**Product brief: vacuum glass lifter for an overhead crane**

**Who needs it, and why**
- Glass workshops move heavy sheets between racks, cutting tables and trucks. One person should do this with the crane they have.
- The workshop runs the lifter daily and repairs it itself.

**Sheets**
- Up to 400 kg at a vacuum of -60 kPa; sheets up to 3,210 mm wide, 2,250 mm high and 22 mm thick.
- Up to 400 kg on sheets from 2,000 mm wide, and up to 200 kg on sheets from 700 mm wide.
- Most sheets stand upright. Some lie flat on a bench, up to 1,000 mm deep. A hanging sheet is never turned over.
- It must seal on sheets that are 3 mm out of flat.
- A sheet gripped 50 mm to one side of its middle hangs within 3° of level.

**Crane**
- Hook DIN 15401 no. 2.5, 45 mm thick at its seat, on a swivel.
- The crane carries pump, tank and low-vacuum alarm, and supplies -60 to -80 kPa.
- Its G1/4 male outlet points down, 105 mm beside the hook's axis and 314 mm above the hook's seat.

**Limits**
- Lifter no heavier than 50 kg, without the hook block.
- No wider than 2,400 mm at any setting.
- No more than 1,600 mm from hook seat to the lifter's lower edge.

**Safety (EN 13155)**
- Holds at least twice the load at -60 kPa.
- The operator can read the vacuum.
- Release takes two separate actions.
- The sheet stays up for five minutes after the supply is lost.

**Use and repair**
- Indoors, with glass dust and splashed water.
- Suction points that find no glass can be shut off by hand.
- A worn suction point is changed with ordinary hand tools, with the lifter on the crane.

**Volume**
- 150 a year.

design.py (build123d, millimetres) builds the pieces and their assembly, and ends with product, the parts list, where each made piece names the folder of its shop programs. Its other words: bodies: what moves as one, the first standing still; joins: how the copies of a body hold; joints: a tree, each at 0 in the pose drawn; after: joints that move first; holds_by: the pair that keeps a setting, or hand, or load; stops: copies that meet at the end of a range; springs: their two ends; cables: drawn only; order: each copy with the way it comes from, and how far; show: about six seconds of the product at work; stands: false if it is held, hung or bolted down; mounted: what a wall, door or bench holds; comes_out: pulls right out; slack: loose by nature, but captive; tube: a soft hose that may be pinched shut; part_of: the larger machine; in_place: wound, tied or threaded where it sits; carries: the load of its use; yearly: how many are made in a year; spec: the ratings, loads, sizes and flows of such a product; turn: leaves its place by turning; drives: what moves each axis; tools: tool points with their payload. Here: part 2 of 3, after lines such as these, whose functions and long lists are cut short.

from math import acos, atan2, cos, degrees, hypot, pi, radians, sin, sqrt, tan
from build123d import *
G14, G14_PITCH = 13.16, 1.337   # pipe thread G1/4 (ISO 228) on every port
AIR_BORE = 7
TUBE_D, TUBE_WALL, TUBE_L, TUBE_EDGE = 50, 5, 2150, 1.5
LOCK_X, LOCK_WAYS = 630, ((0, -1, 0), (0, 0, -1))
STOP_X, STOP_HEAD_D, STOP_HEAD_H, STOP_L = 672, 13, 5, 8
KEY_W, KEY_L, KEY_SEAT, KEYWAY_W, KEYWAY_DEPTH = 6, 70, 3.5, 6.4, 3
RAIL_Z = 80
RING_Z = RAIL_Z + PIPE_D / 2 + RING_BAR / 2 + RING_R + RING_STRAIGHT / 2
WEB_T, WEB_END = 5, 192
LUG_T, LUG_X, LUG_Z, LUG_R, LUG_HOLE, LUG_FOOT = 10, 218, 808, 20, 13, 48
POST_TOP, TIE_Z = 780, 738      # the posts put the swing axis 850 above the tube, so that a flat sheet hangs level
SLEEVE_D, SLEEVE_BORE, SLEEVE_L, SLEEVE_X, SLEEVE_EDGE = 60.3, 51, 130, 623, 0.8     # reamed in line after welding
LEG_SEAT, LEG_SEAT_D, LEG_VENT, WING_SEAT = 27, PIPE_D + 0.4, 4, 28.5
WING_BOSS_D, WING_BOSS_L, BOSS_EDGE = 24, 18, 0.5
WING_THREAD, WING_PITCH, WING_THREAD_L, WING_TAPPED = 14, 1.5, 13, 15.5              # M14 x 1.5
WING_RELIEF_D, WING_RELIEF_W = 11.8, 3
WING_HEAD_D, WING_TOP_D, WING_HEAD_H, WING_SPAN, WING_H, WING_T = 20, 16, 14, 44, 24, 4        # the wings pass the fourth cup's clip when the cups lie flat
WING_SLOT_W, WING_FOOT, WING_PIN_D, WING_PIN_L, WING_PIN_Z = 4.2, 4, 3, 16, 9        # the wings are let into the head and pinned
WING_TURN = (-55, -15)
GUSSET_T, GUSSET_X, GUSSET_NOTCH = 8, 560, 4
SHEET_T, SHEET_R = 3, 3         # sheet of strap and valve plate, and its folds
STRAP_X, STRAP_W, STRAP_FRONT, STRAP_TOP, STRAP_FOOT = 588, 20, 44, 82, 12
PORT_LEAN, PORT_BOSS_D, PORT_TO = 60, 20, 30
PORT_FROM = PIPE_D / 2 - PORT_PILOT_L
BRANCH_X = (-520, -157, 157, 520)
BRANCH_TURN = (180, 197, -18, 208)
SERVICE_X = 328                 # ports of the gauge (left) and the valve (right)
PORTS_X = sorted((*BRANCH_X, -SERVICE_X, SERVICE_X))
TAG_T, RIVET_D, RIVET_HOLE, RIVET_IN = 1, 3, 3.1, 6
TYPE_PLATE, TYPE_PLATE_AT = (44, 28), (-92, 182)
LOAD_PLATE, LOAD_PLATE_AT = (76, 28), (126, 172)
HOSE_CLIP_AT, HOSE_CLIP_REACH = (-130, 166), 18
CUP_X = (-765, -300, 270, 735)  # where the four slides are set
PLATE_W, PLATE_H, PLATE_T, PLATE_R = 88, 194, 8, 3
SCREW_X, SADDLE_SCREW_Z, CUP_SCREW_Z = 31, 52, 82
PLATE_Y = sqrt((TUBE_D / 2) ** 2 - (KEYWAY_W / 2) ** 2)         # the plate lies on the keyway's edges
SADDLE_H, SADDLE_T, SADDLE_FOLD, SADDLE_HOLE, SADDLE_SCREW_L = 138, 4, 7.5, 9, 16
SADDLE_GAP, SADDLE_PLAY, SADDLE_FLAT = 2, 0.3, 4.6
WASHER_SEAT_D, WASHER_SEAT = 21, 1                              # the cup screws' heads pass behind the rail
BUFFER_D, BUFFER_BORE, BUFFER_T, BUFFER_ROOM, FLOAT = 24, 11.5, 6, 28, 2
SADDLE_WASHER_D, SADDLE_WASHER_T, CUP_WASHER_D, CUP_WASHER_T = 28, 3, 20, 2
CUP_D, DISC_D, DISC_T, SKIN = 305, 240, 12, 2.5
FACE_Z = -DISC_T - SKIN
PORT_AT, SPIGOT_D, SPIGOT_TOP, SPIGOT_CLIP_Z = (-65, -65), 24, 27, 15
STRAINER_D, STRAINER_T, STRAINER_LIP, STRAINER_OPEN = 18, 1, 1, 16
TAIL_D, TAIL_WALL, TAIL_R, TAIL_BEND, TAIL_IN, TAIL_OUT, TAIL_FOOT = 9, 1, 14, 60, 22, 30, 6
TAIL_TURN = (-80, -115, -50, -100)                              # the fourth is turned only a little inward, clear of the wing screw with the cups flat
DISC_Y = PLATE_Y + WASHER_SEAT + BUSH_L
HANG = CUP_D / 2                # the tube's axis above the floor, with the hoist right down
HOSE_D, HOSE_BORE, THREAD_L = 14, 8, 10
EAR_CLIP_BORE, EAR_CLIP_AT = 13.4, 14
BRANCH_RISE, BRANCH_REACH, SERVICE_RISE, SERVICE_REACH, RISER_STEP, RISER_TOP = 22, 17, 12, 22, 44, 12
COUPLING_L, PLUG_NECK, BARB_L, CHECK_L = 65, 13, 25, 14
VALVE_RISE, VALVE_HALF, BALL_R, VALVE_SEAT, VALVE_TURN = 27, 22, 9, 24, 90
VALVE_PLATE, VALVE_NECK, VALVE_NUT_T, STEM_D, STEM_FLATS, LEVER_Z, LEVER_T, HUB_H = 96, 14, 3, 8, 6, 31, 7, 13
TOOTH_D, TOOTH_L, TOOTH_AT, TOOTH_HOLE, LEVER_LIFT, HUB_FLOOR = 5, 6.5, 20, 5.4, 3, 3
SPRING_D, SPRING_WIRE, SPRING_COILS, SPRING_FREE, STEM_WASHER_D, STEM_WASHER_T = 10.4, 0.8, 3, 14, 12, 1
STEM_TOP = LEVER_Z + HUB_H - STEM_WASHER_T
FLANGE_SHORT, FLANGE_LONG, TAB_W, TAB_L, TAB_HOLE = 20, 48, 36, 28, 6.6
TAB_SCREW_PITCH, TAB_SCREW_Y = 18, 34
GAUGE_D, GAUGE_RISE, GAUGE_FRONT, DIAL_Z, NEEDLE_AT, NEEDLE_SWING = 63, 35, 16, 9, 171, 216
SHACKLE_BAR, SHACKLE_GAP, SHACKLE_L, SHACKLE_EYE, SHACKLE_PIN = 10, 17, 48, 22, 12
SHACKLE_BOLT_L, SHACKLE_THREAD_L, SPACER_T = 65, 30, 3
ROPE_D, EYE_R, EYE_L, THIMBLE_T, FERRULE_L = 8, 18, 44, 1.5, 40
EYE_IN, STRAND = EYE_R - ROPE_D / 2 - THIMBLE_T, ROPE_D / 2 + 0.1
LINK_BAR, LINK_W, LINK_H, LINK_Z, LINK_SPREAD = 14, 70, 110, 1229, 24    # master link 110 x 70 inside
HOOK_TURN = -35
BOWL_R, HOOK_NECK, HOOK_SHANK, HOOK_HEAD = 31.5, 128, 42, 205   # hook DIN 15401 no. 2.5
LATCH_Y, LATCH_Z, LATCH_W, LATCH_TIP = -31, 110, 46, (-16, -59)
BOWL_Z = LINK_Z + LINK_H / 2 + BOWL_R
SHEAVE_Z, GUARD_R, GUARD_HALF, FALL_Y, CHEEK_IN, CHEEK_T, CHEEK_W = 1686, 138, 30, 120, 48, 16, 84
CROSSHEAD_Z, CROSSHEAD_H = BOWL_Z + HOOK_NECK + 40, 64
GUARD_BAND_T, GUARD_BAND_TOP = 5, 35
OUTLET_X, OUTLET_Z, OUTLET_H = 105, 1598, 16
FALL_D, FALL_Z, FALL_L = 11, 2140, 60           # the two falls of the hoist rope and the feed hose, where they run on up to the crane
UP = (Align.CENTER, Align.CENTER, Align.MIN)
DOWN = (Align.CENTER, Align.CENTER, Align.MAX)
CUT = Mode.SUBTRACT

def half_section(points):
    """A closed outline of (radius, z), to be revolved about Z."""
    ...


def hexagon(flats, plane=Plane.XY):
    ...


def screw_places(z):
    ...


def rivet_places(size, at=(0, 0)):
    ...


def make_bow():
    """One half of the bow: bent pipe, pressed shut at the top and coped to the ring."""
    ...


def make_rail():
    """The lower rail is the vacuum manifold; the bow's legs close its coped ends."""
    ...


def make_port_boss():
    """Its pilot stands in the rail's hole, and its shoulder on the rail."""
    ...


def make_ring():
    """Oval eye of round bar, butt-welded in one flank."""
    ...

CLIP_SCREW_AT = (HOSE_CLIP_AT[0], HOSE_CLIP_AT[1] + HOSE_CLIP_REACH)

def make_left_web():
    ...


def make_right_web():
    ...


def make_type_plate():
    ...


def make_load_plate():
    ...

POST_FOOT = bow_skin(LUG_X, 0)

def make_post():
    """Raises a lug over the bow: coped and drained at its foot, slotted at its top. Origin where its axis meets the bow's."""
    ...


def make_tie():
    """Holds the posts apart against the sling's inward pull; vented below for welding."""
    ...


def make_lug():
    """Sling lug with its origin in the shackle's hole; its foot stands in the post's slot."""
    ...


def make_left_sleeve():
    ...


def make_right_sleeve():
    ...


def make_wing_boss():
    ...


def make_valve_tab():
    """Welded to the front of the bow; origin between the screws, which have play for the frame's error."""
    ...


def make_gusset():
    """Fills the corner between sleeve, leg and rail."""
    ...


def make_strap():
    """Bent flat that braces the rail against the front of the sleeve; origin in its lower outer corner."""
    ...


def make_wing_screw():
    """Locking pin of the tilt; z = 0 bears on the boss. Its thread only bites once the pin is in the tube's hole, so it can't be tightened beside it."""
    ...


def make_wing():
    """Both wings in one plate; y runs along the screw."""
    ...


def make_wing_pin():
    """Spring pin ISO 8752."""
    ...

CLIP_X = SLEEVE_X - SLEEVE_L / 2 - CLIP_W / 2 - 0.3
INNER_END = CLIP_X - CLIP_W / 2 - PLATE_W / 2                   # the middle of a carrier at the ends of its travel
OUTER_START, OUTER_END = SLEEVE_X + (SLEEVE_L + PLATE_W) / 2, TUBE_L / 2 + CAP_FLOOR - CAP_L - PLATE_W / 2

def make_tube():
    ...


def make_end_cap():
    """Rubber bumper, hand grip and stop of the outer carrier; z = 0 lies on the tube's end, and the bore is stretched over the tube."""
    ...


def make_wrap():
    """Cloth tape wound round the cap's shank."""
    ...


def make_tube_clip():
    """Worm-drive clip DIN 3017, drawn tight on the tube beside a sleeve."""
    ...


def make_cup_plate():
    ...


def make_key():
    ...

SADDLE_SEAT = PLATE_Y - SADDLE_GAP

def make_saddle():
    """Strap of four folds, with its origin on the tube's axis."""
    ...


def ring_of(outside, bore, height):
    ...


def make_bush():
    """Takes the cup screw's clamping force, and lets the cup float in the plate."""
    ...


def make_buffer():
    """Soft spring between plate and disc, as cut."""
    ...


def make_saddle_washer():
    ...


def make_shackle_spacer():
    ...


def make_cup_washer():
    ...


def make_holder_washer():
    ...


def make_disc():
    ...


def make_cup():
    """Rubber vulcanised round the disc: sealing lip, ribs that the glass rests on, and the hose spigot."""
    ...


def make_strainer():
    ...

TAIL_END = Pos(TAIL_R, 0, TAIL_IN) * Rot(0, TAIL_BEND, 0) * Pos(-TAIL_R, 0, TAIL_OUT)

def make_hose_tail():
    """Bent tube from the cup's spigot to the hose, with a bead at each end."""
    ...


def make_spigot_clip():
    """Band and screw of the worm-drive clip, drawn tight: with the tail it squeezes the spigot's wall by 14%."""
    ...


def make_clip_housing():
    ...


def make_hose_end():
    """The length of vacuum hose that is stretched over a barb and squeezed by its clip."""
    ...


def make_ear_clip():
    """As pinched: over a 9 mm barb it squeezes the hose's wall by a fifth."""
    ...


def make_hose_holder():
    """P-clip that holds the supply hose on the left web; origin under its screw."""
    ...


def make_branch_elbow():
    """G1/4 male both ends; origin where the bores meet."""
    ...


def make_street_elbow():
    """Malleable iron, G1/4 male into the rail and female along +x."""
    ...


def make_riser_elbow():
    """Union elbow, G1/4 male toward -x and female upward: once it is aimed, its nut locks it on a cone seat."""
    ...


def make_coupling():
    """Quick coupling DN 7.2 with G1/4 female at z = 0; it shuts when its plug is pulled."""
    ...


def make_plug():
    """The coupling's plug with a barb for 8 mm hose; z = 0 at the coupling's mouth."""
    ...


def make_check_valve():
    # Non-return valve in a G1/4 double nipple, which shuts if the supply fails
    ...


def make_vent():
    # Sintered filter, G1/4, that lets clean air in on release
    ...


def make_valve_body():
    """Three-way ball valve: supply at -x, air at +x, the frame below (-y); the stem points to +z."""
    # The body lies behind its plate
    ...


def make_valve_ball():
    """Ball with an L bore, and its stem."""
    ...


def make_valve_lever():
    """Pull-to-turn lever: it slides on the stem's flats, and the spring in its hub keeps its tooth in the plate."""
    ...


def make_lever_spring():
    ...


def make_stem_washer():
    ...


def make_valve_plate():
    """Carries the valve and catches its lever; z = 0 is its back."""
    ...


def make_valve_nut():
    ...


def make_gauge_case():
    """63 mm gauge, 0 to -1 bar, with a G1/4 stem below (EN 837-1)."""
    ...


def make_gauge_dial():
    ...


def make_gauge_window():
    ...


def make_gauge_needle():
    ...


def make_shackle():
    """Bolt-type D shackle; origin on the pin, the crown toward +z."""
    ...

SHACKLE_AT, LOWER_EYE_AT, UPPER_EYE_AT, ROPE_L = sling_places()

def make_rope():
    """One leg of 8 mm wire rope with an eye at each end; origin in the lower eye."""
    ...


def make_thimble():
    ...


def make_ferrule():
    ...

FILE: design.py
def make_sling_tag():
    """The sling's load tag, on a loop round the rope under an upper ferrule."""
    with BuildPart() as tag_plate:
        with BuildSketch(Plane.YZ.offset(ROPE_D / 2 + 1)):
            with Locations((0, 40)):
                RectangleRounded(20, 96, 4)
        extrude(amount=1.5)
        Cylinder(ROPE_D / 2 + 1.5, 3)
        Hole(ROPE_D / 2)
    return tag_plate.part


def make_master_link():
    with BuildPart() as link:
        with BuildSketch(Plane.XZ, mode=Mode.PRIVATE) as oval:
            SlotOverall(LINK_H + LINK_BAR, LINK_W + LINK_BAR, rotation=90)
        with BuildSketch(Plane(((LINK_W + LINK_BAR) / 2, 0, (LINK_H - LINK_W) / 2))):
            Circle(LINK_BAR / 2)
        sweep(path=oval.sketch.wire())
    return link.part


# ---------------------------------------------------------------- the crane's hook block
# The hook's sections: (y, z) of the middle, the angle of the section, its depth and its width. The tip points to -y.
HOOK_ROWS = [(0, HOOK_NECK, 0, HOOK_SHANK, HOOK_SHANK), (4, 104, 16, 46, 44), (24, 72, 36, 54, 47), (50, 38, 26, 62, 50),
             *[((BOWL_R + depth / 2) * cos(radians(a)), (BOWL_R + depth / 2) * sin(radians(a)), a, depth, width)
               for a, depth, width in ((0, 66, 52), (-45, 63, 50), (-90, 58, 45), (-135, 50, 41), (-180, 38, 34))],
             (-54, 32, -172, 26, 25), (-62, 62, -165, 14, 14), (-64, 68, -165, 7, 7)]


def make_hook():
    """Origin in the middle of the bowl; the head turns on the crosshead's thrust bearing."""
    with BuildPart() as hook:
        for y, z, angle, depth, width in HOOK_ROWS:
            out = Vector(0, cos(radians(angle)), sin(radians(angle)))
            with BuildSketch(Plane((0, y, z), x_dir=out, z_dir=Vector(1, 0, 0).cross(out))):
                Ellipse(depth / 2, width / 2 - 0.1)
        loft()
        revolve(half_section([(0, HOOK_NECK - 6), (25, HOOK_NECK - 6), (25, HOOK_NECK + 7), (HOOK_SHANK / 2, HOOK_NECK + 7), (HOOK_SHANK / 2, HOOK_HEAD - 25),
                              (29, HOOK_HEAD - 25), (29, HOOK_HEAD - 10), (0, HOOK_HEAD - 10)]), Axis.Z)
        with Locations((0, LATCH_Y + 8, LATCH_Z)):
            Box(LATCH_W - 4, 28, 16)
        with Locations(Plane((0, LATCH_Y, LATCH_Z), z_dir=(1, 0, 0))):
            Cylinder(3.2, 60, mode=CUT)
    return hook.part


def make_latch():
    """Safety latch that closes the hook's throat; origin on its pin."""
    with BuildPart() as latch:
        with BuildSketch(Plane.YZ):
            Polygon((5, 8), (-9, 9), LATCH_TIP, (-3, -72), (2, -70), (5, -6), align=None)
        extrude(amount=LATCH_W / 2, both=True)
        with BuildSketch(Plane.YZ):
            Polygon((9, 12), (-7.5, 12), (-7.5, 5), (-14.2, -59), (-20, -59), (-20, -74), (9, -74), align=None)
        extrude(amount=LATCH_W / 2 - 2, both=True, mode=CUT)
        with Locations(Plane.YZ):
            Hole(3.2)
    return latch.part


def make_hook_block():
    """Guarded sheave, cheeks and crosshead, with the bracket of the crane's vacuum outlet; origin on the sheave's axle."""
    cross = CROSSHEAD_Z - SHEAVE_Z
    with BuildPart() as block:
        with BuildSketch():
            with BuildLine():
                ThreePointArc((GUARD_HALF, GUARD_R - 8), (CHEEK_IN - 5, GUARD_R / 2), (CHEEK_IN, 0))
                Polyline((GUARD_HALF, GUARD_R - 8), (GUARD_HALF - 6, GUARD_R), (9, GUARD_R), (9, FALL_Y - 6), (0, FALL_Y - 6), (0, 0), (CHEEK_IN, 0))
            make_face()
            mirror(about=Plane.YZ)
        revolve(axis=Axis.X)
        with BuildSketch(Plane.YZ):         # a band closes the guard up to where the rope leaves it
            Circle(GUARD_R - 1)
            Circle(GUARD_R - 1 - GUARD_BAND_T, mode=CUT)
            with Locations((0, GUARD_BAND_TOP)):
                Rectangle(2 * GUARD_R, GUARD_R, align=(Align.CENTER, Align.MIN), mode=CUT)
        extrude(amount=10, both=True)
        for side in (-1, 1):
            with BuildSketch(Plane.YZ.offset(side * (CHEEK_IN - 6))) as cheek:
                Polygon((-CHEEK_W / 2, 0), (-30, cross), (30, cross), (CHEEK_W / 2, 0), align=None)
                Circle(CHEEK_W / 2)
                with Locations((0, cross)):
                    Circle(30)
            extrude(amount=side * (CHEEK_T + 6))
            with BuildSketch(Plane.YZ.offset(side * (CHEEK_IN + CHEEK_T))):
                offset(cheek.sketch_local, -7, mode=Mode.ADD)
                Circle(30, mode=CUT)
                with Locations((0, cross)):
                    Circle(17, mode=CUT)
                with Locations((-12, -145), (12, -145)):
                    Circle(6, mode=CUT)
            extrude(amount=-side * 4, mode=CUT)
        with Locations((0, 0, cross)):
            Cylinder(36, CROSSHEAD_H)
            Box(2 * CHEEK_IN, 40, 40)
        with Locations((OUTLET_X, 0, OUTLET_Z - SHEAVE_Z)):
            Cylinder(24, 8, align=UP)
            Cylinder(10, OUTLET_H, align=UP)
            Cylinder(TAIL_D / 2, OUTLET_H + BARB_L, align=UP)       # barb of the feed hose
            Box(OUTLET_X - CHEEK_IN - 4, 24, 7, align=(Align.MAX, Align.CENTER, Align.MIN))
            Cylinder(G14 / 2, THREAD_L, align=DOWN)     # G1/4
            Cylinder(AIR_BORE / 2, 2 * (OUTLET_H + BARB_L), mode=CUT)
        with Locations((0, 0, BOWL_Z - SHEAVE_Z + HOOK_HEAD - 25)):
            Cylinder(29.1, 15.2, align=UP, mode=CUT)
            Cylinder(HOOK_SHANK / 2 + 0.1, 60, align=DOWN, mode=CUT)
    return block.part


def make_hoist_rope():
    with BuildPart() as fall:
        Cylinder(FALL_D / 2, FALL_L, align=UP)
    return fall.part


def make_feed_hose():
    return ring_of(HOSE_D, HOSE_BORE, FALL_L)


# ---------------------------------------------------------------- standard parts
def make_socket_screw(d, length, head_d, head_h, key):
    """ISO 4762, or DIN 7984 with its low head."""
    with BuildPart() as screw:
        Cylinder(head_d / 2, head_h, align=UP)
        chamfer(screw.edges().sort_by(Axis.Z)[-1], 0.7)
        Cylinder(d / 2, length, align=DOWN)
        extrude(hexagon(key, Plane.XY.offset(head_h)), amount=-0.55 * head_h, mode=CUT)
    return screw.part


def make_button_screw(d, length, head_d, head_h, key):
    """ISO 7380."""
    with BuildPart() as screw:
        with BuildSketch(Plane.XZ):
            with BuildLine():
                Polyline((0.4 * d, head_h), (0, head_h), (0, -length), (d / 2, -length), (d / 2, 0), (head_d / 2, 0), (head_d / 2, 0.15 * head_h))
                RadiusArc((0.4 * d, head_h), (head_d / 2, 0.15 * head_h), 0.9 * d)
            make_face()
        revolve(axis=Axis.Z)
        extrude(hexagon(key, Plane.XY.offset(head_h)), amount=-0.6 * head_h, mode=CUT)
    return screw.part


def make_hex_bolt(d, length, flats, head_h):
    """Hexagon head and plain shank."""
    with BuildPart() as bolt:
        extrude(hexagon(flats), amount=head_h)
        Cylinder(d / 2, length, align=DOWN)
    return bolt.part


def make_lock_nut(d, flats, height):
    """ISO 7040."""
    with BuildPart() as nut:
        extrude(hexagon(flats), amount=0.75 * height)
        revolve(half_section([(0, 0.75 * height), (0.47 * flats, 0.75 * height), (0.47 * flats, 0.9 * height), (0.4 * flats, height), (0, height)]), Axis.Z)
        Hole(d / 2)
    return nut.part


def make_rivet():
    grip = WEB_T + TAG_T
    with BuildPart() as rivet:
        revolve(half_section([(0, 1.5), (1.4, 1.3), (2.6, 0), (RIVET_D / 2, 0), (RIVET_D / 2, -grip), (2.3, -grip), (2.3, -grip - 1.3), (0, -grip - 1.3)]), Axis.Z)
    return rivet.part


# ---------------------------------------------------------------- places
LIFTER = Pos(0, 0, HANG)
HALVES = (LIFTER * Rot(0, 0, 180), LIFTER)      # left and right


def facing(x, y, z, turn=0):
    """A piece's z toward the operator and its y upward."""
    return LIFTER * Pos(x, y, z) * Rot(90, 0, 0) * Rot(0, 0, turn)


def port(x, out):
    return LIFTER * Pos(x, 0, RAIL_Z) * Rot(PORT_LEAN, 0, 0) * Pos(0, 0, out)


TO_X = Rot(0, 90, 0)
BRANCHES = [port(x, PORT_TO + BRANCH_RISE) * Rot(0, 0, turn) for x, turn in zip(BRANCH_X, BRANCH_TURN)]
STREETS = [port(x, PORT_TO + SERVICE_RISE) for x in (-SERVICE_X, SERVICE_X)]
RISERS = [Pos(street.position) * Pos(RISER_STEP, 0, 0) for street in STREETS]
GAUGE = RISERS[0] * Pos(0, 0, RISER_TOP + GAUGE_RISE) * Rot(90, 0, 0)
VALVE = RISERS[1] * Pos(0, 0, RISER_TOP + VALVE_RISE) * Rot(90, 0, 0)
CHECK = VALVE * Pos(-VALVE_HALF, 0, 0) * Rot(0, -90, 0)
COUPLINGS = [*[branch * Pos(BRANCH_REACH, 0, 0) * TO_X for branch in BRANCHES], CHECK * Pos(0, 0, CHECK_L),
             LIFTER * Pos(OUTLET_X, 0, OUTLET_Z) * Rot(180, 0, 0)]
PLUGS = [coupling * Pos(0, 0, COUPLING_L) for coupling in COUPLINGS]
CUPS = [facing(x, DISC_Y, 0) for x in CUP_X]
SPIGOTS = [cup * Pos(*PORT_AT) for cup in CUPS]
TAILS = [spigot * Pos(0, 0, TAIL_FOOT) * Rot(0, 0, turn) for spigot, turn in zip(SPIGOTS, TAIL_TURN)]
TAIL_ENDS = [tail * TAIL_END * Pos(0, 0, -BARB_L) for tail in TAILS]
BARBS = [plug * Pos(0, 0, PLUG_NECK) for plug in PLUGS]
SPIGOT_CLIPS = [spigot * Pos(0, 0, SPIGOT_CLIP_Z) * Rot(0, 0, 168) for spigot in SPIGOTS]
HOLDER = facing(CLIP_SCREW_AT[0], -WEB_T / 2, CLIP_SCREW_AT[1])
CAPS = [half * Pos(TUBE_L / 2, 0, 0) * TO_X for half in HALVES]
HOOK = LIFTER * Pos(0, 0, BOWL_Z) * Rot(0, 0, HOOK_TURN)
LATCH = HOOK * Pos(0, LATCH_Y, LATCH_Z)
WING_SCREWS = [facing(x, -WING_SEAT - WING_BOSS_L, 0, turn) for x, turn in zip((-LOCK_X, LOCK_X), WING_TURN)]
VALVE_TAB = Pos(VALVE.position.X + (VALVE_PLATE - TAB_W) / 2, -TAB_SCREW_Y, VALVE.position.Z + VALVE_PLATE / 2)
TAB_SCREWS = [VALVE_TAB * Pos(side * TAB_SCREW_PITCH / 2, 0, WEB_T) for side in (-1, 1)]
FLANGE_SCREWS = [((VALVE * Pos(0, 0, VALVE_SEAT)).inverse() * screw * Pos(0, 0, -WEB_T)).position for screw in TAB_SCREWS]
FEED_BARB = LIFTER * Pos(OUTLET_X, 0, OUTLET_Z + OUTLET_H)
HOSE_ENDS = [*BARBS, *TAIL_ENDS, FEED_BARB]
FLANGE_Y = PLATE_Y - SADDLE_GAP - SADDLE_T


def on_carriers(z, y):
    return [facing(x + dx, y, dz) for x in CUP_X for dx, dz in screw_places(z)]


if __name__ == "__main__":
    bow, post, lug, gusset, strap, port_boss, wing_boss = make_bow(), make_post(), make_lug(), make_gusset(), make_strap(), make_port_boss(), make_wing_boss()
    cup_plate, saddle, bush, buffer, disc, cup, tail = make_cup_plate(), make_saddle(), make_bush(), make_buffer(), make_disc(), make_cup(), make_hose_tail()
    end_cap, wrap, tube_clip, rivet, key = make_end_cap(), make_wrap(), make_tube_clip(), make_rivet(), make_key()
    wing_screw, wing, wing_pin, stop_screw = make_wing_screw(), make_wing(), make_wing_pin(), make_socket_screw(8, STOP_L, STOP_HEAD_D, STOP_HEAD_H, 5)
    saddle_washer, cup_washer, strainer = make_saddle_washer(), make_cup_washer(), make_strainer()
    spigot_clip, clip_housing, hose_end, ear_clip = make_spigot_clip(), make_clip_housing(), make_hose_end(), make_ear_clip()
    branch_elbow, street_elbow, riser_elbow, coupling, plug = make_branch_elbow(), make_street_elbow(), make_riser_elbow(), make_coupling(), make_plug()
    shackle, rope, thimble, ferrule, fall = make_shackle(), make_rope(), make_thimble(), make_ferrule(), make_hoist_rope()
    saddle_screw, cup_screw = make_hex_bolt(8, SADDLE_SCREW_L, 13, 5.3), make_hex_bolt(8, 25, 13, 5.3)
    small_washer, tab_screw = make_holder_washer(), make_button_screw(5, 10, 9.5, 2.75, 3)
    shackle_bolt, shackle_nut, spacer = make_hex_bolt(SHACKLE_PIN, SHACKLE_BOLT_L, 18, 7.5), make_lock_nut(12, 18, 14.4), make_shackle_spacer()
    shackle_half = SHACKLE_GAP / 2 + SHACKLE_BAR
    shackles = [Pos((half * SHACKLE_AT).position) * Rot(90, 0, 0) for half in HALVES]
    assembly = Compound(children=[
        LIFTER * Pos(0, 0, RAIL_Z) * make_rail(),  # Rail-1
        *[half * bow for half in HALVES],  # Bow half
        *[half * Pos(LUG_X, 0, POST_FOOT) * post for half in HALVES],  # Post
        LIFTER * Pos(0, 0, TIE_Z) * make_tie(),  # Tie-1
        facing(0, 0, RING_Z) * make_ring(),  # Ring-1
        facing(0, WEB_T / 2, 0) * make_left_web(),  # Left web-1
        facing(0, WEB_T / 2, 0) * make_right_web(),  # Right web-1
        *[half * Pos(LUG_X, LUG_T / 2, LUG_Z) * Rot(90, 0, 0) * lug for half in HALVES],  # Lug
        LIFTER * Pos(-SLEEVE_X, 0, 0) * make_left_sleeve(),  # Left sleeve-1
        LIFTER * Pos(SLEEVE_X, 0, 0) * make_right_sleeve(),  # Right sleeve-1
        *[half * Pos(GUSSET_X, GUSSET_T / 2, SLEEVE_D / 2) * Rot(90, 0, 0) * gusset for half in HALVES],  # Gusset
        *[LIFTER * Pos(x, -STRAP_FRONT, STRAP_FOOT) * strap for x in (-STRAP_X, STRAP_X)],  # Strap
        *[facing(x, -WING_SEAT, 0) * wing_boss for x in (-LOCK_X, LOCK_X)],  # Wing boss
        VALVE_TAB * make_valve_tab(),  # Valve tab-1
        *[port(x, PORT_FROM) * port_boss for x in PORTS_X],  # Port boss
        facing(TYPE_PLATE_AT[0], -WEB_T / 2, TYPE_PLATE_AT[1]) * make_type_plate(),  # Type plate-1
        facing(LOAD_PLATE_AT[0], -WEB_T / 2, LOAD_PLATE_AT[1]) * make_load_plate(),  # Load plate-1
        *[facing(x, -WEB_T / 2 - TAG_T, z) * rivet for x, z in rivet_places(TYPE_PLATE, TYPE_PLATE_AT) + rivet_places(LOAD_PLATE, LOAD_PLATE_AT)],  # Rivet
        *[place * wing_screw for place in WING_SCREWS],  # Wing screw
        *[place * Pos(0, WING_T / 2, 0) * Rot(90, 0, 0) * wing for place in WING_SCREWS],  # Wing
        *[place * Pos(0, 0, WING_PIN_Z) * Rot(90, 0, 0) * wing_pin for place in WING_SCREWS],  # Wing pin
        LIFTER * make_tube(),  # Carrier tube-1
        *[LIFTER * Pos(x, 0, TUBE_D / 2) * stop_screw for x in (-STOP_X, STOP_X)],  # Stop screw
        *[LIFTER * Pos(x, 0, 0) * Rot(-140, 0, 0) * TO_X * tube_clip for x in (-CLIP_X, CLIP_X)],  # Tube clip
        *[place * end_cap for place in CAPS],  # End cap
        CAPS[0] * wrap,  # Left wrap-1
        CAPS[1] * wrap,  # Right wrap-1
        *[facing(x, PLATE_Y + PLATE_T, 0) * cup_plate for x in CUP_X],  # Cup plate
        *[facing(x, PLATE_Y + KEY_SEAT, 0) * key for x in CUP_X],  # Key
        *[facing(x, 0, 0) * saddle for x in CUP_X],  # Saddle
        *[place * saddle_washer for place in on_carriers(SADDLE_SCREW_Z, FLANGE_Y)],  # Saddle washer
        *[place * saddle_screw for place in on_carriers(SADDLE_SCREW_Z, FLANGE_Y - SADDLE_WASHER_T)],  # Saddle screw
        *[place * disc for place in CUPS],  # Cup disc
        *[place * cup for place in CUPS],  # Cup rubber
        *[place * bush for place in on_carriers(CUP_SCREW_Z, DISC_Y)],  # Bush
        *[place * buffer for place in on_carriers(CUP_SCREW_Z, DISC_Y)],  # Buffer
        *[place * cup_washer for place in on_carriers(CUP_SCREW_Z, PLATE_Y + WASHER_SEAT)],  # Cup washer
        *[place * cup_screw for place in on_carriers(CUP_SCREW_Z, PLATE_Y + WASHER_SEAT - CUP_WASHER_T)],  # Cup screw
        *[place * Pos(0, 0, FACE_Z + STRAINER_LIP) * strainer for place in SPIGOTS],  # Strainer
        *[place * tail for place in TAILS],  # Hose tail
        *[place * spigot_clip for place in SPIGOT_CLIPS],  # Spigot clip
        *[place * clip_housing for place in SPIGOT_CLIPS],  # Clip housing
        *[place * hose_end for place in HOSE_ENDS],  # Hose end
        *[place * Pos(0, 0, EAR_CLIP_AT) * ear_clip for place in HOSE_ENDS],  # Ear clip
        *[place * branch_elbow for place in BRANCHES],  # Branch elbow
        *[place * street_elbow for place in STREETS],  # Street elbow
        *[place * riser_elbow for place in RISERS],  # Riser elbow
        *[place * coupling for place in COUPLINGS],  # Coupling
        *[place * plug for place in PLUGS],  # Plug
        VALVE * make_valve_body(),  # Valve body-1
        VALVE * make_valve_ball(),  # Valve ball-1
        VALVE * Pos(0, 0, VALVE_SEAT) * make_valve_plate(),  # Valve plate-1
        VALVE * Pos(0, 0, VALVE_SEAT + SHEET_T) * make_valve_nut(),  # Valve nut-1
        VALVE * Pos(0, 0, LEVER_Z) * make_valve_lever(),  # Valve lever-1
        VALVE * Pos(0, 0, LEVER_Z + HUB_FLOOR) * make_lever_spring(),  # Lever spring-1
        VALVE * Pos(0, 0, STEM_TOP) * make_stem_washer(),  # Stem washer-1
        VALVE * Pos(0, 0, STEM_TOP + STEM_WASHER_T) * make_button_screw(4, 8, 7.6, 2.2, 2.5),  # Lever screw-1
        *[place * small_washer for place in TAB_SCREWS],  # Tab washer
        *[place * Pos(0, 0, 1) * tab_screw for place in TAB_SCREWS],  # Tab screw
        CHECK * make_check_valve(),  # Check valve-1
        VALVE * Pos(VALVE_HALF, 0, 0) * TO_X * make_vent(),  # Vent filter-1
        GAUGE * make_gauge_case(),  # Gauge case-1
        GAUGE * Pos(0, 0, DIAL_Z) * make_gauge_dial(),  # Gauge dial-1
        GAUGE * Pos(0, 0, GAUGE_FRONT - 1) * make_gauge_window(),  # Gauge window-1
        GAUGE * Pos(0, 0, DIAL_Z) * Rot(0, 0, NEEDLE_AT) * make_gauge_needle(),  # Gauge needle-1
        HOLDER * make_hose_holder(),  # Hose holder-1
        HOLDER * Pos(0, 0, 2) * small_washer,  # Holder washer-1
        HOLDER * Pos(0, 0, 3) * make_button_screw(5, 8, 9.5, 2.75, 3),  # Holder screw-1
        *[half * SHACKLE_AT * shackle for half in HALVES],  # Shackle
        *[place * Pos(0, 0, -shackle_half) * Rot(180, 0, 0) * shackle_bolt for place in shackles],  # Shackle bolt
        *[place * Pos(0, 0, shackle_half) * shackle_nut for place in shackles],  # Shackle nut
        *[place * Pos(0, 0, z) * spacer for place in shackles for z in (-LUG_T / 2 - SPACER_T, LUG_T / 2)],  # Shackle spacer
        *[half * LOWER_EYE_AT * rope for half in HALVES],  # Rope leg
        *[half * eye * thimble for half in HALVES for eye in (LOWER_EYE_AT, UPPER_EYE_AT)],  # Thimble
        *[half * eye * ferrule for half in HALVES for eye in (LOWER_EYE_AT, UPPER_EYE_AT)],  # Ferrule
        LIFTER * LOWER_EYE_AT * Pos(STRAND, 0, ROPE_L - EYE_L - FERRULE_L - 10) * Rot(180, 0, 0) * make_sling_tag(),  # Sling tag-1
        LIFTER * Pos(0, 0, LINK_Z) * Rot(0, 0, HOOK_TURN) * make_master_link(),  # Master link-1
        HOOK * make_hook(),  # Crane hook-1
        LATCH * make_latch(),  # Hook latch-1
        LATCH * TO_X * Pos(0, 0, LATCH_W / 2) * make_socket_screw(6, 55, 10, 6, 5),  # Latch screw-1
        LATCH * TO_X * Pos(0, 0, -LATCH_W / 2) * Rot(180, 0, 0) * make_lock_nut(6, 10, 7),  # Latch nut-1
        LIFTER * Pos(0, 0, SHEAVE_Z) * make_hook_block(),  # Hook block-1
        *[LIFTER * Pos(0, y, FALL_Z) * fall for y in (-FALL_Y, FALL_Y)],  # Hoist rope
        LIFTER * Pos(OUTLET_X, 0, FALL_Z) * make_feed_hose(),  # Feed hose-1
    ])


# ---------------------------------------------------------------- the product
def copies(name, count, first=1):
    return [f"{name}-{n}" for n in range(first, first + count)]


def four(name, cup_number):
    return copies(name, 4, 4 * cup_number - 3)


def point(place, z=0.0):
    return [round(v, 2) for v in (place * Pos(0, 0, z)).position]


def heading(place, way=(0, 0, 1)):
    return [round(v, 4) for v in (place * Pos(*way)).position - place.position]


def thread(male, start, end, d=G14, pitch=G14_PITCH):
    return {"male": male, "d": d, "pitch": pitch, "from": list(start), "to": list(end)}


def made(folder, material="mild steel S235", finish="#e3b512 paint", **more):
    return {"folder": folder, "material": material, "finish": finish, **more}


def bought(name, material, finish, **more):
    return {"bought": name, "material": material, "finish": finish, **more}


def fitting(name, *threads, finish="nickel", **more):
    return bought(name, "brass", finish, threads=list(threads), **more)


def hose(start, way_points, end):
    """A hose from barb to barb: start and end are (body, place), the way points (body, x, y, z) and, in a holder, its direction."""
    spots = [Vector(point(start[1], BARB_L)), *[Vector(x, y, z + HANG) for _, x, y, z, *_ in way_points], Vector(point(end[1], BARB_L))]
    between = []
    for (body, _, _, _, *held), before, spot, after in zip(way_points, spots, spots[1:], spots[2:]):
        way = Vector(*held) if held else ((spot - before).normalized() + (after - spot).normalized()).normalized()
        between.append([body, list(spot), [round(v, 3) for v in way]])
    return {"d": HOSE_D, "finish": "black rubber", "through": [
        [start[0], point(start[1], BARB_L), heading(start[1])], *between, [end[0], point(end[1], BARB_L), heading(end[1], (0, 0, -1))]]}


def vacuum(start, end, **valve):
    return {"of": "air", "bar": -0.8, "in": start, "out": end, "bore": 5, **valve}


def put(names, way, travel=60):
    return {"put": names if isinstance(names, list) else [names], "from": list(way), "travel": travel}


CUP_NUMBERS = (1, 2, 3, 4)
UNLOCKED, PIN_OUT = 38 * 360, 54 * 360
CLEAR = 80                      # an outer carrier so far out lets the inner one past
FRONT, BACK, ABOVE, BELOW, LEFT, RIGHT = (0, -1, 0), (0, 1, 0), (0, 0, 1), (0, 0, -1), (-1, 0, 0), (1, 0, 0)
S355 = "structural steel S355"
PORT_WAY = heading(port(0, 0))
CRANE = [*copies("Hoist rope", 2), "Feed hose-1"]
SLING = ["Master link-1", *copies("Rope leg", 2), *copies("Thimble", 4), *copies("Ferrule", 4), "Sling tag-1"]
SLING_NAME = "two-leg wire rope sling 8 mm, 375 long, WLL 1 t, with thimbles and master link (EN 13414-1)"
SHACKLE_NAME = "bolt-type D shackle 10 mm with its M12 x 65 bolt, WLL 0.63 t"
BLOCK_NAME = "crane hook block 3.2 t with swivel hook and vacuum outlet"
VALVE_NAME = "three-way ball valve G1/4 for vacuum, L bore, with a panel neck"
GAUGE_NAME = "vacuum gauge 63 mm, 0 to -1 bar, G1/4"
COUPLING_NAME = "self-sealing quick coupling DN 7.2 for vacuum, G1/4, with plug for 8 mm hose"
SPIGOT_CLIP_NAME = "worm-drive hose clip 19-28 x 12"
WELDS = [       # MAG fillet welds, vacuum-tight on the rail; the ring is also butt-welded to itself
    *[(f"Bow half-{n}", other) for n, side in ((1, "Left"), (2, "Right"))
      for other in ("Rail-1", "Ring-1", f"{side} web-1", f"{side} sleeve-1", f"Post-{n}", f"Gusset-{n}")],
    *[(f"Post-{n}", other) for n in (1, 2) for other in (f"Lug-{n}", "Tie-1")],
    *[(f"{side} sleeve-1", f"{name}-{n}") for n, side in ((1, "Left"), (2, "Right")) for name in ("Gusset", "Strap", "Wing boss")],
    *[("Rail-1", other) for other in ("Ring-1", "Left web-1", "Right web-1", *copies("Gusset", 2), *copies("Strap", 2), *copies("Port boss", 6))],
    ("Ring-1", "Left web-1"), ("Ring-1", "Right web-1"), ("Bow half-2", "Valve tab-1")]
HOSE_WAYS = [   # each is long enough for its carrier's whole travel; the fourth is held up to the cups' lower rim
    [("frame", -716, -99, 69), ("frame", -767, -170, 26), ("cup 1", -807, -195, -37), ("cup 1", -828, -156, -98)],
    [("frame", -364, -98, 42), ("frame", -444, -120, -4), ("frame", -486, -118, -60), ("cup 2", -482, -90, -114), ("cup 2", -440, -54, -140)],
    [("frame", 340, -52, 44), ("frame", 384, -44, -8), ("frame", 410, -18, -70), ("cup 3", 378, -8, -120), ("cup 3", 280, -40, -126)],
    [("frame", 333, -107, 0), ("frame", 320, -126, -83), ("frame", 413, -113, -134), ("cup 4", 571, -82, -137)]]
SUPPLY_WAY = [("block", 70, -20, 1370), ("block", 8, -60, 1215), ("hook", -104, -78, 868), ("frame", -256, -84, 580), ("frame", -370, -92, 330),
              ("frame", -296, -66, 202), ("frame", HOSE_CLIP_AT[0], -WEB_T / 2 - HOSE_D / 2 - 1, HOSE_CLIP_AT[1], RIGHT),
              ("frame", -50, -19, 157), ("frame", 60, -26, 145)]
SLIDES = [      # each carrier's travel, and what it meets at either end; an inner one meets the other where that is set
    ((-OUTER_END - CUP_X[0], "Saddle-1", "End cap-1"), (-OUTER_START - CUP_X[0], "Saddle-1", "Left sleeve-1")),
    ((-INNER_END - CUP_X[1], "Cup plate-2", "Tube clip-1"), (CUP_X[2] - CUP_D - CUP_X[1], "Cup rubber-2", "Cup rubber-3")),
    ((CUP_X[1] + CUP_D - CUP_X[2], "Cup rubber-3", "Cup rubber-2"), (INNER_END - CUP_X[2], "Cup plate-3", "Tube clip-2")),
    ((OUTER_START - CUP_X[3], "Saddle-4", "Right sleeve-1"), (OUTER_END - CUP_X[3], "Saddle-4", "End cap-2"))]
ROOM_FOR = {2: {"after": {"carrier 1": -CLEAR}}, 3: {"after": {"carrier 4": CLEAR}}}
SADDLE_LEAN = 25                # so far an inner saddle leans to pass under the rail
SHACKLE_WIND = 0.5              # so far a shackle moves along the rope as it is wound into the eye
SHACKLE_RISE = 2                # and so much higher its end goes through, clear of the thimble's crown


def cup_steps(n):
    """One cup on its plate, built on the bench."""
    return [{"put": [f"Cup disc-{n}"]}, put(f"Cup rubber-{n}", BACK), put(f"Strainer-{n}", BACK),
            put([f"Spigot clip-{n}", f"Clip housing-{n}"], FRONT),
            put(four("Bush", n), FRONT), put(four("Buffer", n), FRONT),
            put(f"Cup plate-{n}", FRONT), put(f"Key-{n}", FRONT),
            put(four("Cup washer", n), FRONT), put(four("Cup screw", n), FRONT), put(f"Hose tail-{n}", FRONT)]


def carrier_steps(n):
    """The saddle is hung on the tube from the front, the cup's key is set in the keyway from behind, and four screws join them."""
    saddle, washers = put(f"Saddle-{n}", FRONT), four("Saddle washer", n)
    if abs(CUP_X[n - 1]) < SLEEVE_X:
        saddle = {"put": [f"Saddle-{n}"], "turn": {"at": [0, 0, HANG], "axis": list(LEFT), "angle": SADDLE_LEAN},
                  "path": [heading(Rot(-SADDLE_LEAN, 0, 0), (0, -SADDLE_SEAT, 0)), [0, -8, -1], [0, -70, -20]]}
    return [saddle, put(f"@cup {n}", BACK, 120), {"put": washers, "path": [[0, -5, 0], [0, -5, -3], [0, -60, 0]]}, put(four("Saddle screw", n), FRONT)]


def wing_steps(n):
    return [{"put": [f"Wing screw-{n}"]}, put(f"Wing-{n}", FRONT), put(f"Wing pin-{n}", heading(WING_SCREWS[n - 1], (0, 1, 0)))]


def shackle_steps(n, half):
    """One leg of the shackle is fed through the rope's eye, and a quarter turn winds its crown in after it; it is swung down over the lug and bolted at once."""
    eye = half * LOWER_EYE_AT
    wind = [heading(eye, (0, 0, SHACKLE_WIND)), heading(eye, (SHACKLE_BAR / 2 + 0.7 - EYE_IN, 0, SHACKLE_RISE)), heading(eye, (0, -90, 0))]
    return [{"put": [f"Shackle-{n}"], "turn": {"at": point(eye), "axis": heading(eye, FRONT), "angle": 90},
             "path": wind, "lead": 4 * SHACKLE_WIND, "at": point(eye * Pos(EYE_IN + SHACKLE_GAP / 2 - 0.3, 0, 0))},
            put(copies("Shackle spacer", 2, 2 * n - 1), heading(half, LEFT)), put(f"Shackle bolt-{n}", BACK, 80), put(f"Shackle nut-{n}", FRONT)]


product = {
    "name": "Four-cup vacuum glass lifter, 400 kg",
    "yearly": 150,
    "part_of": "overhead crane with vacuum pump",
    "pieces": {
        "Rail": made("rail", S355), "Bow half": made("bow", S355), "Ring": made("ring", S355), "Left web": made("left_web"), "Right web": made("right_web"),
        "Post": made("post", S355), "Tie": made("tie", S355), "Lug": made("lug"), "Left sleeve": made("left_sleeve"), "Right sleeve": made("right_sleeve"), "Gusset": made("gusset"), "Strap": made("strap"),
        "Wing boss": made("wing_boss", threads=[thread(False, (0, 0, WING_BOSS_L), (0, 0, WING_BOSS_L - WING_TAPPED), WING_THREAD, WING_PITCH)]),
        "Wing screw": made("wing_screw", "alloy steel 42CrMo4", "zinc steel", threads=[
            thread(True, (0, 0, -WING_RELIEF_W), (0, 0, -WING_THREAD_L), WING_THREAD, WING_PITCH)]),
        "Wing": made("wing", finish="zinc steel"), "Valve tab": made("valve_tab"),
        "Port boss": made("port_boss", threads=[thread(False, (0, 0, 0), (0, 0, PORT_TO - PORT_FROM))]),
        "Type plate": made("type_plate", "aluminium 5052-H32", "aluminium"),
        "Load plate": made("load_plate", "aluminium 5052-H32"),
        "Carrier tube": made("tube", S355, "zinc steel"),
        "End cap": made("end_cap", "rubber EPDM", "black rubber"),
        "Cup plate": made("cup_plate", S355), "Saddle": made("saddle", S355),
        "Cup disc": made("disc", "aluminium 6061-T6", "black anodised"),
        "Cup rubber": made("cup", "rubber EPDM", "black rubber"),
        "Bush": made("bush", "free-cutting steel 11SMnPb30", "zinc steel"),
        "Buffer": made("buffer", "foam", "black rubber"),
        "Valve plate": made("valve_plate", finish="#d2bc24 paint"),
        "Lever spring": made("lever_spring", "stainless steel 304", "stainless steel"),
        "Rivet": {"bought": "RIVET 3x6"},
        # The saddle screws (8.8) have a nylon patch; cup, stop, tab, lever and holder screws go in with thread locker, and pipe threads with sealant
        "Saddle screw": {"bought": f"ISO4017 M8x{SADDLE_SCREW_L}", "finish": "zinc steel"}, "Cup screw": {"bought": "ISO4017 M8x25", "finish": "zinc steel"},
        "Tab screw": {"bought": "ISO7380 M5x10", "finish": "zinc steel"}, "Tab washer": {"bought": "ISO7089 M5"},
        "Lever screw": bought("ISO7380 M4x8", "stainless steel", "stainless steel"),        # A2, since it sits in the valve's brass stem
        "Holder screw": {"bought": "ISO7380 M5x8", "finish": "zinc steel"},
        "Holder washer": {"bought": "ISO7089 M5"},
        "Shackle bolt": bought(SHACKLE_NAME, "steel", "zinc steel", threads=[      # the lug bears on its plain shank
            thread(True, (0, 0, SHACKLE_THREAD_L - SHACKLE_BOLT_L), (0, 0, -SHACKLE_BOLT_L), SHACKLE_PIN, 1.75)]),
        "Shackle nut": {"bought": "ISO7040 M12"},
        "Latch screw": {"bought": "ISO4762 M6x55", "finish": "zinc steel"}, "Latch nut": {"bought": "ISO7040 M6"},
        "Saddle washer": bought("washer DIN 440 9 x 28 x 3", "steel", "zinc steel"),
        "Shackle spacer": bought("washer DIN 1441 13 x 25 x 3", "steel", "blackened steel"),
        "Cup washer": bought("washer 8.4 x 20 x 2", "steel", "zinc steel"),
        "Stem washer": bought("washer ISO 7093 4.3 x 12 x 1", "stainless steel", "stainless steel"),
        "Wing pin": bought("spring pin ISO 8752 3 x 16", "steel", "zinc steel"),
        "Key": bought("parallel key DIN 6885 A 6 x 6 x 70", "steel", "steel"),
        "Stop screw": bought("low-head cap screw DIN 7984 M8 x 8, 8.8", "steel", "zinc steel", threads=[thread(True, (0, 0, 0), (0, 0, -STOP_L), 8, 1.25)]),
        "Tube clip": bought("worm-drive hose clip DIN 3017 40-60 x 12", "stainless steel", "stainless steel", flexible=True),
        "Spigot clip": bought(SPIGOT_CLIP_NAME, "stainless steel", "stainless steel"),

        "Clip housing": bought(SPIGOT_CLIP_NAME, "steel", "#2559c4 paint"),
        "Hose tail": bought("hose connector, 60 degree bend of 9 x 1 tube with beaded ends", "stainless steel", "stainless steel"),
        "Hose end": bought("braided vacuum hose 8 x 14", "rubber", "black rubber"),
        "Ear clip": bought("one-ear hose clip 13.2-15.7 x 7", "stainless steel", "stainless steel"),
        "Hose holder": bought("P-clip DIN 3016 14 x 12", "steel", "zinc steel"),
        "Left wrap": bought("cloth tape 50 mm, beige", "fabric", "#d2b48c fabric"),
        "Right wrap": bought("cloth tape 50 mm, grey", "fabric", "#77747a fabric"),
        "Strainer": bought("strainer disc 18 x 1", "stainless steel", "stainless steel"),
        "Branch elbow": fitting("elbow G1/4 male-male", thread(True, (0, 0, -BRANCH_RISE), (0, 0, -BRANCH_RISE - THREAD_L)),
                                thread(True, (BRANCH_REACH, 0, 0), (BRANCH_REACH + THREAD_L, 0, 0))),
        "Street elbow": bought("street elbow G1/4, malleable iron", "cast iron", "#e3b512 paint", threads=[
            thread(True, (0, 0, -SERVICE_RISE), (0, 0, -SERVICE_RISE - THREAD_L)), thread(False, (SERVICE_REACH, 0, 0), (SERVICE_REACH - THREAD_L - 2, 0, 0))]),
        "Riser elbow": fitting("union elbow G1/4 male-female, cone seat, locked by its nut", thread(False, (0, 0, RISER_TOP), (0, 0, RISER_TOP - THREAD_L - 1)),
                               thread(True, (SERVICE_REACH - RISER_STEP, 0, 0), (SERVICE_REACH - RISER_STEP - THREAD_L, 0, 0))),
        "Coupling": fitting(COUPLING_NAME, thread(False, (0, 0, 0), (0, 0, THREAD_L + 2)), grams=85),
        "Plug": fitting(COUPLING_NAME),
        "Check valve": fitting("non-return valve G1/4 male-male", thread(True, (0, 0, 0), (0, 0, -THREAD_L)), thread(True, (0, 0, CHECK_L), (0, 0, CHECK_L + THREAD_L))),
        "Vent filter": fitting("sintered vent filter G1/4", thread(True, (0, 0, 0), (0, 0, 2 - THREAD_L)), finish="brass"),
        "Valve body": fitting(VALVE_NAME, thread(True, (0, -VALVE_RISE, 0), (0, -VALVE_RISE - THREAD_L, 0)),
                              *[thread(False, (side * VALVE_HALF, 0, 0), (side * (VALVE_HALF - THREAD_L - 1), 0, 0)) for side in (-1, 1)],
                              thread(True, (0, 0, VALVE_SEAT), (0, 0, LEVER_Z - 1), VALVE_NECK, 1)),
        "Valve ball": fitting(VALVE_NAME, thread(False, (0, 0, STEM_TOP), (0, 0, STEM_TOP - 10), 4, 0.7), finish="chrome"),
        "Valve nut": fitting("panel nut M14 x 1", thread(False, (0, 0, 0), (0, 0, VALVE_NUT_T), VALVE_NECK, 1)),
        "Valve lever": bought("pull-to-turn locking lever for a ball valve, 6 mm flats", "zinc", "chrome"),
        "Gauge case": bought(GAUGE_NAME, "stainless steel", "stainless steel", grams=170, threads=[thread(True, (0, -GAUGE_RISE, 0), (0, -GAUGE_RISE - THREAD_L, 0))]),
        "Gauge dial": bought(GAUGE_NAME, "aluminium", "white paint"),
        "Gauge window": bought(GAUGE_NAME, "PC", "clear"),
        "Gauge needle": bought(GAUGE_NAME, "aluminium", "black paint"),
        "Shackle": bought(SHACKLE_NAME, "steel", "zinc steel"),
        "Rope leg": bought(SLING_NAME, "steel", "#77787a steel", grams=160),
        "Thimble": bought(SLING_NAME, "steel", "zinc steel"),
        "Ferrule": bought(SLING_NAME, "aluminium", "aluminium"),
        "Sling tag": bought(SLING_NAME, "aluminium", "#d9d2b0 paint"),
        "Master link": bought(SLING_NAME, "steel", "zinc steel"),
        "Crane hook": bought(BLOCK_NAME, "steel", "steel", grams=6300),
        "Hook block": bought(BLOCK_NAME, "steel", "#71858f paint", grams=16000, threads=[
            thread(True, (OUTLET_X, 0, OUTLET_Z - SHEAVE_Z), (OUTLET_X, 0, OUTLET_Z - SHEAVE_Z - THREAD_L))]),
        "Hoist rope": bought("the crane's wire rope, 11 mm", "steel", "steel"),
        "Feed hose": bought("the crane's vacuum hose 8 x 14, off its spring reel", "rubber", "black rubber"),
        "Hook latch": bought("safety latch kit for hook no. 2.5", "steel", "zinc steel"),
    },
    "bodies": {
        "crane": CRANE,
        "block": ["Hook block-1", "Coupling-6", "Plug-6", "Hose end-6", "Ear clip-6", "Hose end-11", "Ear clip-11"],
        "hook": ["Crane hook-1", "Hook latch-1", "Latch screw-1", "Latch nut-1", *SLING],
        "frame": ["Rail-1", "Tie-1", "Ring-1", "Left web-1", "Right web-1", "Left sleeve-1", "Right sleeve-1", "Type plate-1", "Load plate-1",
                  *[c for name in ("Bow half", "Post", "Lug", "Gusset", "Strap", "Wing boss", "Street elbow", "Riser elbow", "Shackle", "Shackle bolt", "Shackle nut") for c in copies(name, 2)],
                  *copies("Port boss", 6), *copies("Rivet", 4), *copies("Shackle spacer", 4), *copies("Branch elbow", 4), *copies("Coupling", 5), *copies("Plug", 5), *copies("Hose end", 5), *copies("Ear clip", 5),
                  "Valve body-1", "Valve plate-1", "Valve nut-1", "Check valve-1", "Vent filter-1", "Gauge case-1", "Gauge dial-1", "Gauge window-1",
                  "Valve tab-1", *copies("Tab washer", 2), *copies("Tab screw", 2), "Hose holder-1", "Holder washer-1", "Holder screw-1"],
        "stem": ["Valve ball-1", "Lever spring-1", "Stem washer-1", "Lever screw-1"],
        "lever": ["Valve lever-1"],
        "needle": ["Gauge needle-1"],
        **{f"wing screw {n}": [f"Wing screw-{n}", f"Wing-{n}", f"Wing pin-{n}"] for n in (1, 2)},
        "tube": ["Carrier tube-1", *copies("Stop screw", 2), *copies("Tube clip", 2), *copies("End cap", 2), "Left wrap-1", "Right wrap-1"],
        **{f"carrier {n}": [f"Cup plate-{n}", f"Key-{n}", f"Saddle-{n}", *four("Saddle washer", n), *four("Saddle screw", n)] for n in CUP_NUMBERS},
        **{f"cup {n}": [*[f"{name}-{n}" for name in ("Cup disc", "Cup rubber", "Strainer", "Hose tail", "Spigot clip", "Clip housing")],
                        f"Hose end-{n + 6}", f"Ear clip-{n + 6}", *[c for name in ("Bush", "Buffer", "Cup washer", "Cup screw") for c in four(name, n)]] for n in CUP_NUMBERS},
    },
    "joins": [
        *[[a, b, "weld"] for a, b in WELDS],
        *[["Carrier tube-1", f"End cap-{n}", "press"] for n in (1, 2)],
        *[["Carrier tube-1", f"Tube clip-{n}", "clamp"] for n in (1, 2)],
        *[[f"Wing pin-{n}", f"{name}-{n}", "press"] for n in (1, 2) for name in ("Wing screw", "Wing")],
        *[[f"Key-{n}", f"Cup plate-{n}", "press"] for n in CUP_NUMBERS],
        ["Left wrap-1", "End cap-1", "glue"], ["Right wrap-1", "End cap-2", "glue"],
        *[join for n in CUP_NUMBERS for join in (
            [f"Cup rubber-{n}", f"Cup disc-{n}", "overmould"], [f"Strainer-{n}", f"Cup rubber-{n}", "press"],
            [f"Hose tail-{n}", f"Cup rubber-{n}", "press"], [f"Spigot clip-{n}", f"Cup rubber-{n}", "clamp"])],
        *[[f"Hose end-{n}", barb, "press"] for n, barb in enumerate([*copies("Plug", 6), *copies("Hose tail", 4), "Hook block-1"], 1)],
        *[[f"Ear clip-{n}", f"Hose end-{n}", "crimp"] for n in range(1, len(HOSE_ENDS) + 1)], ["Sling tag-1", "Rope leg-2", "tie"],
        ["Gauge window-1", "Gauge case-1", "crimp"], ["Gauge dial-1", "Gauge case-1", "press"],
        *[[f"Ferrule-{n}", f"Rope leg-{(n + 1) // 2}", "crimp"] for n in range(1, 5)],
        *[[f"Thimble-{n}", "Master link-1", "linked"] for n in (2, 4)], ["Master link-1", "Crane hook-1", "linked"],
        *[[f"Buffer-{n}", f"Bush-{n}", "press"] for n in range(1, 17)],
    ],
    "joints": [
        {"name": "hoist", "type": "cord", "on": "crane", "moves": "block", "at": [0, -FALL_Y, HANG + FALL_Z], "axis": list(BELOW), "range": [-300, 0]},
        # The hook turns all round, but the supply hose lets the lifter follow only about half a turn either way
        {"name": "swivel", "type": "hinge", "on": "block", "moves": "hook", "at": [0, 0, HANG + CROSSHEAD_Z], "axis": [0, 0, 1]},
        {"name": "swing", "type": "hinge", "on": "hook", "moves": "frame", "at": [0, 0, point(LIFTER * SHACKLE_AT, SHACKLE_L)[2]], "axis": [1, 0, 0],
         "range": [-10, 10], "slack": True},
        *[{"name": f"lock {n}", "type": "screw", "on": "frame", "moves": f"wing screw {n}", "at": [x, -WING_SEAT, HANG], "axis": list(FRONT),
           "pitch": WING_PITCH, "range": [0, PIN_OUT], "comes_out": True} for n, x in ((1, -LOCK_X), (2, LOCK_X))],
        {"name": "tilt", "type": "hinge", "on": "frame", "moves": "tube", "at": [0, 0, HANG], "axis": [-1, 0, 0], "range": [0, 90],
         "after": {"lock 1": UNLOCKED, "lock 2": UNLOCKED}, "holds_by": ["Wing screw-1", "Carrier tube-1"]},
        # A carrier slides only with its four saddle screws slackened by half a turn
        *[{"name": f"carrier {n}", "type": "slide", "on": "tube", "moves": f"carrier {n}", "at": [x, 0, HANG], "axis": [1, 0, 0],
           "range": [low[0], high[0]], "holds_by": [f"Saddle-{n}", "Carrier tube-1"], **ROOM_FOR.get(n, {})}
          for n, x, (low, high) in zip(CUP_NUMBERS, CUP_X, SLIDES)],
        # A cup that stands proud gives way as the row is pushed onto the glass; it can also lean about a degree
        *[{"name": f"float {n}", "type": "slide", "on": f"carrier {n}", "moves": f"cup {n}", "at": [x, DISC_Y, HANG], "axis": list(FRONT),
           "range": [0, FLOAT], "holds_by": [f"Buffer-{4 * n}", f"Cup plate-{n}"]} for n, x in zip(CUP_NUMBERS, CUP_X)],
        {"name": "release", "type": "hinge", "on": "frame", "moves": "stem", "at": point(VALVE), "axis": list(FRONT), "range": [0, VALVE_TURN],
         "after": {"unlatch": LEVER_LIFT}, "holds_by": ["Valve lever-1", "Valve plate-1"]},
        {"name": "unlatch", "type": "slide", "on": "stem", "moves": "lever", "at": point(VALVE, LEVER_Z), "axis": list(FRONT), "range": [0, LEVER_LIFT]},
        {"name": "gauge", "type": "hinge", "on": "frame", "moves": "needle", "at": point(GAUGE), "axis": list(BACK), "range": [0, NEEDLE_SWING], "holds_by": "load"},
    ],
    "stops": [
        *[{"joint": f"carrier {n}", "at": at, "between": [a, b]} for n, ends in zip(CUP_NUMBERS, SLIDES) for at, a, b in ends],
        *[{"joint": f"float {n}", "at": 0, "between": [f"Cup washer-{4 * n}", f"Cup plate-{n}"]} for n in CUP_NUMBERS],
        *[{"joint": f"float {n}", "at": FLOAT, "between": [f"Cup rubber-{n}", f"Cup plate-{n}"]} for n in CUP_NUMBERS],
        *[{"joint": "release", "at": at, "between": ["Valve ball-1", "Valve body-1"]} for at in (0, VALVE_TURN)],
        {"joint": "unlatch", "at": 0, "between": ["Valve lever-1", "Valve ball-1"]},
        {"joint": "unlatch", "at": LEVER_LIFT, "between": ["Valve lever-1", "Stem washer-1"]},
        *[{"joint": f"lock {n}", "at": 0, "between": [f"Wing screw-{n}", f"Wing boss-{n}"]} for n in (1, 2)],
        *[{"joint": "tilt", "at": at, "between": ["Stop screw-1", "Left sleeve-1"]} for at in (0, 90)],
    ],
    "springs": [
        *[{"copy": copy, "from": [f"carrier {n}", [x + dx, PLATE_Y + PLATE_T, HANG + dz]], "to": [f"cup {n}", [x + dx, DISC_Y, HANG + dz]]}
          for n, x in zip(CUP_NUMBERS, CUP_X) for copy, (dx, dz) in zip(four("Buffer", n), screw_places(CUP_SCREW_Z))],
        {"copy": "Lever spring-1", "from": ["lever", point(VALVE, LEVER_Z + HUB_FLOOR)], "to": ["stem", point(VALVE, STEM_TOP)]},
    ],
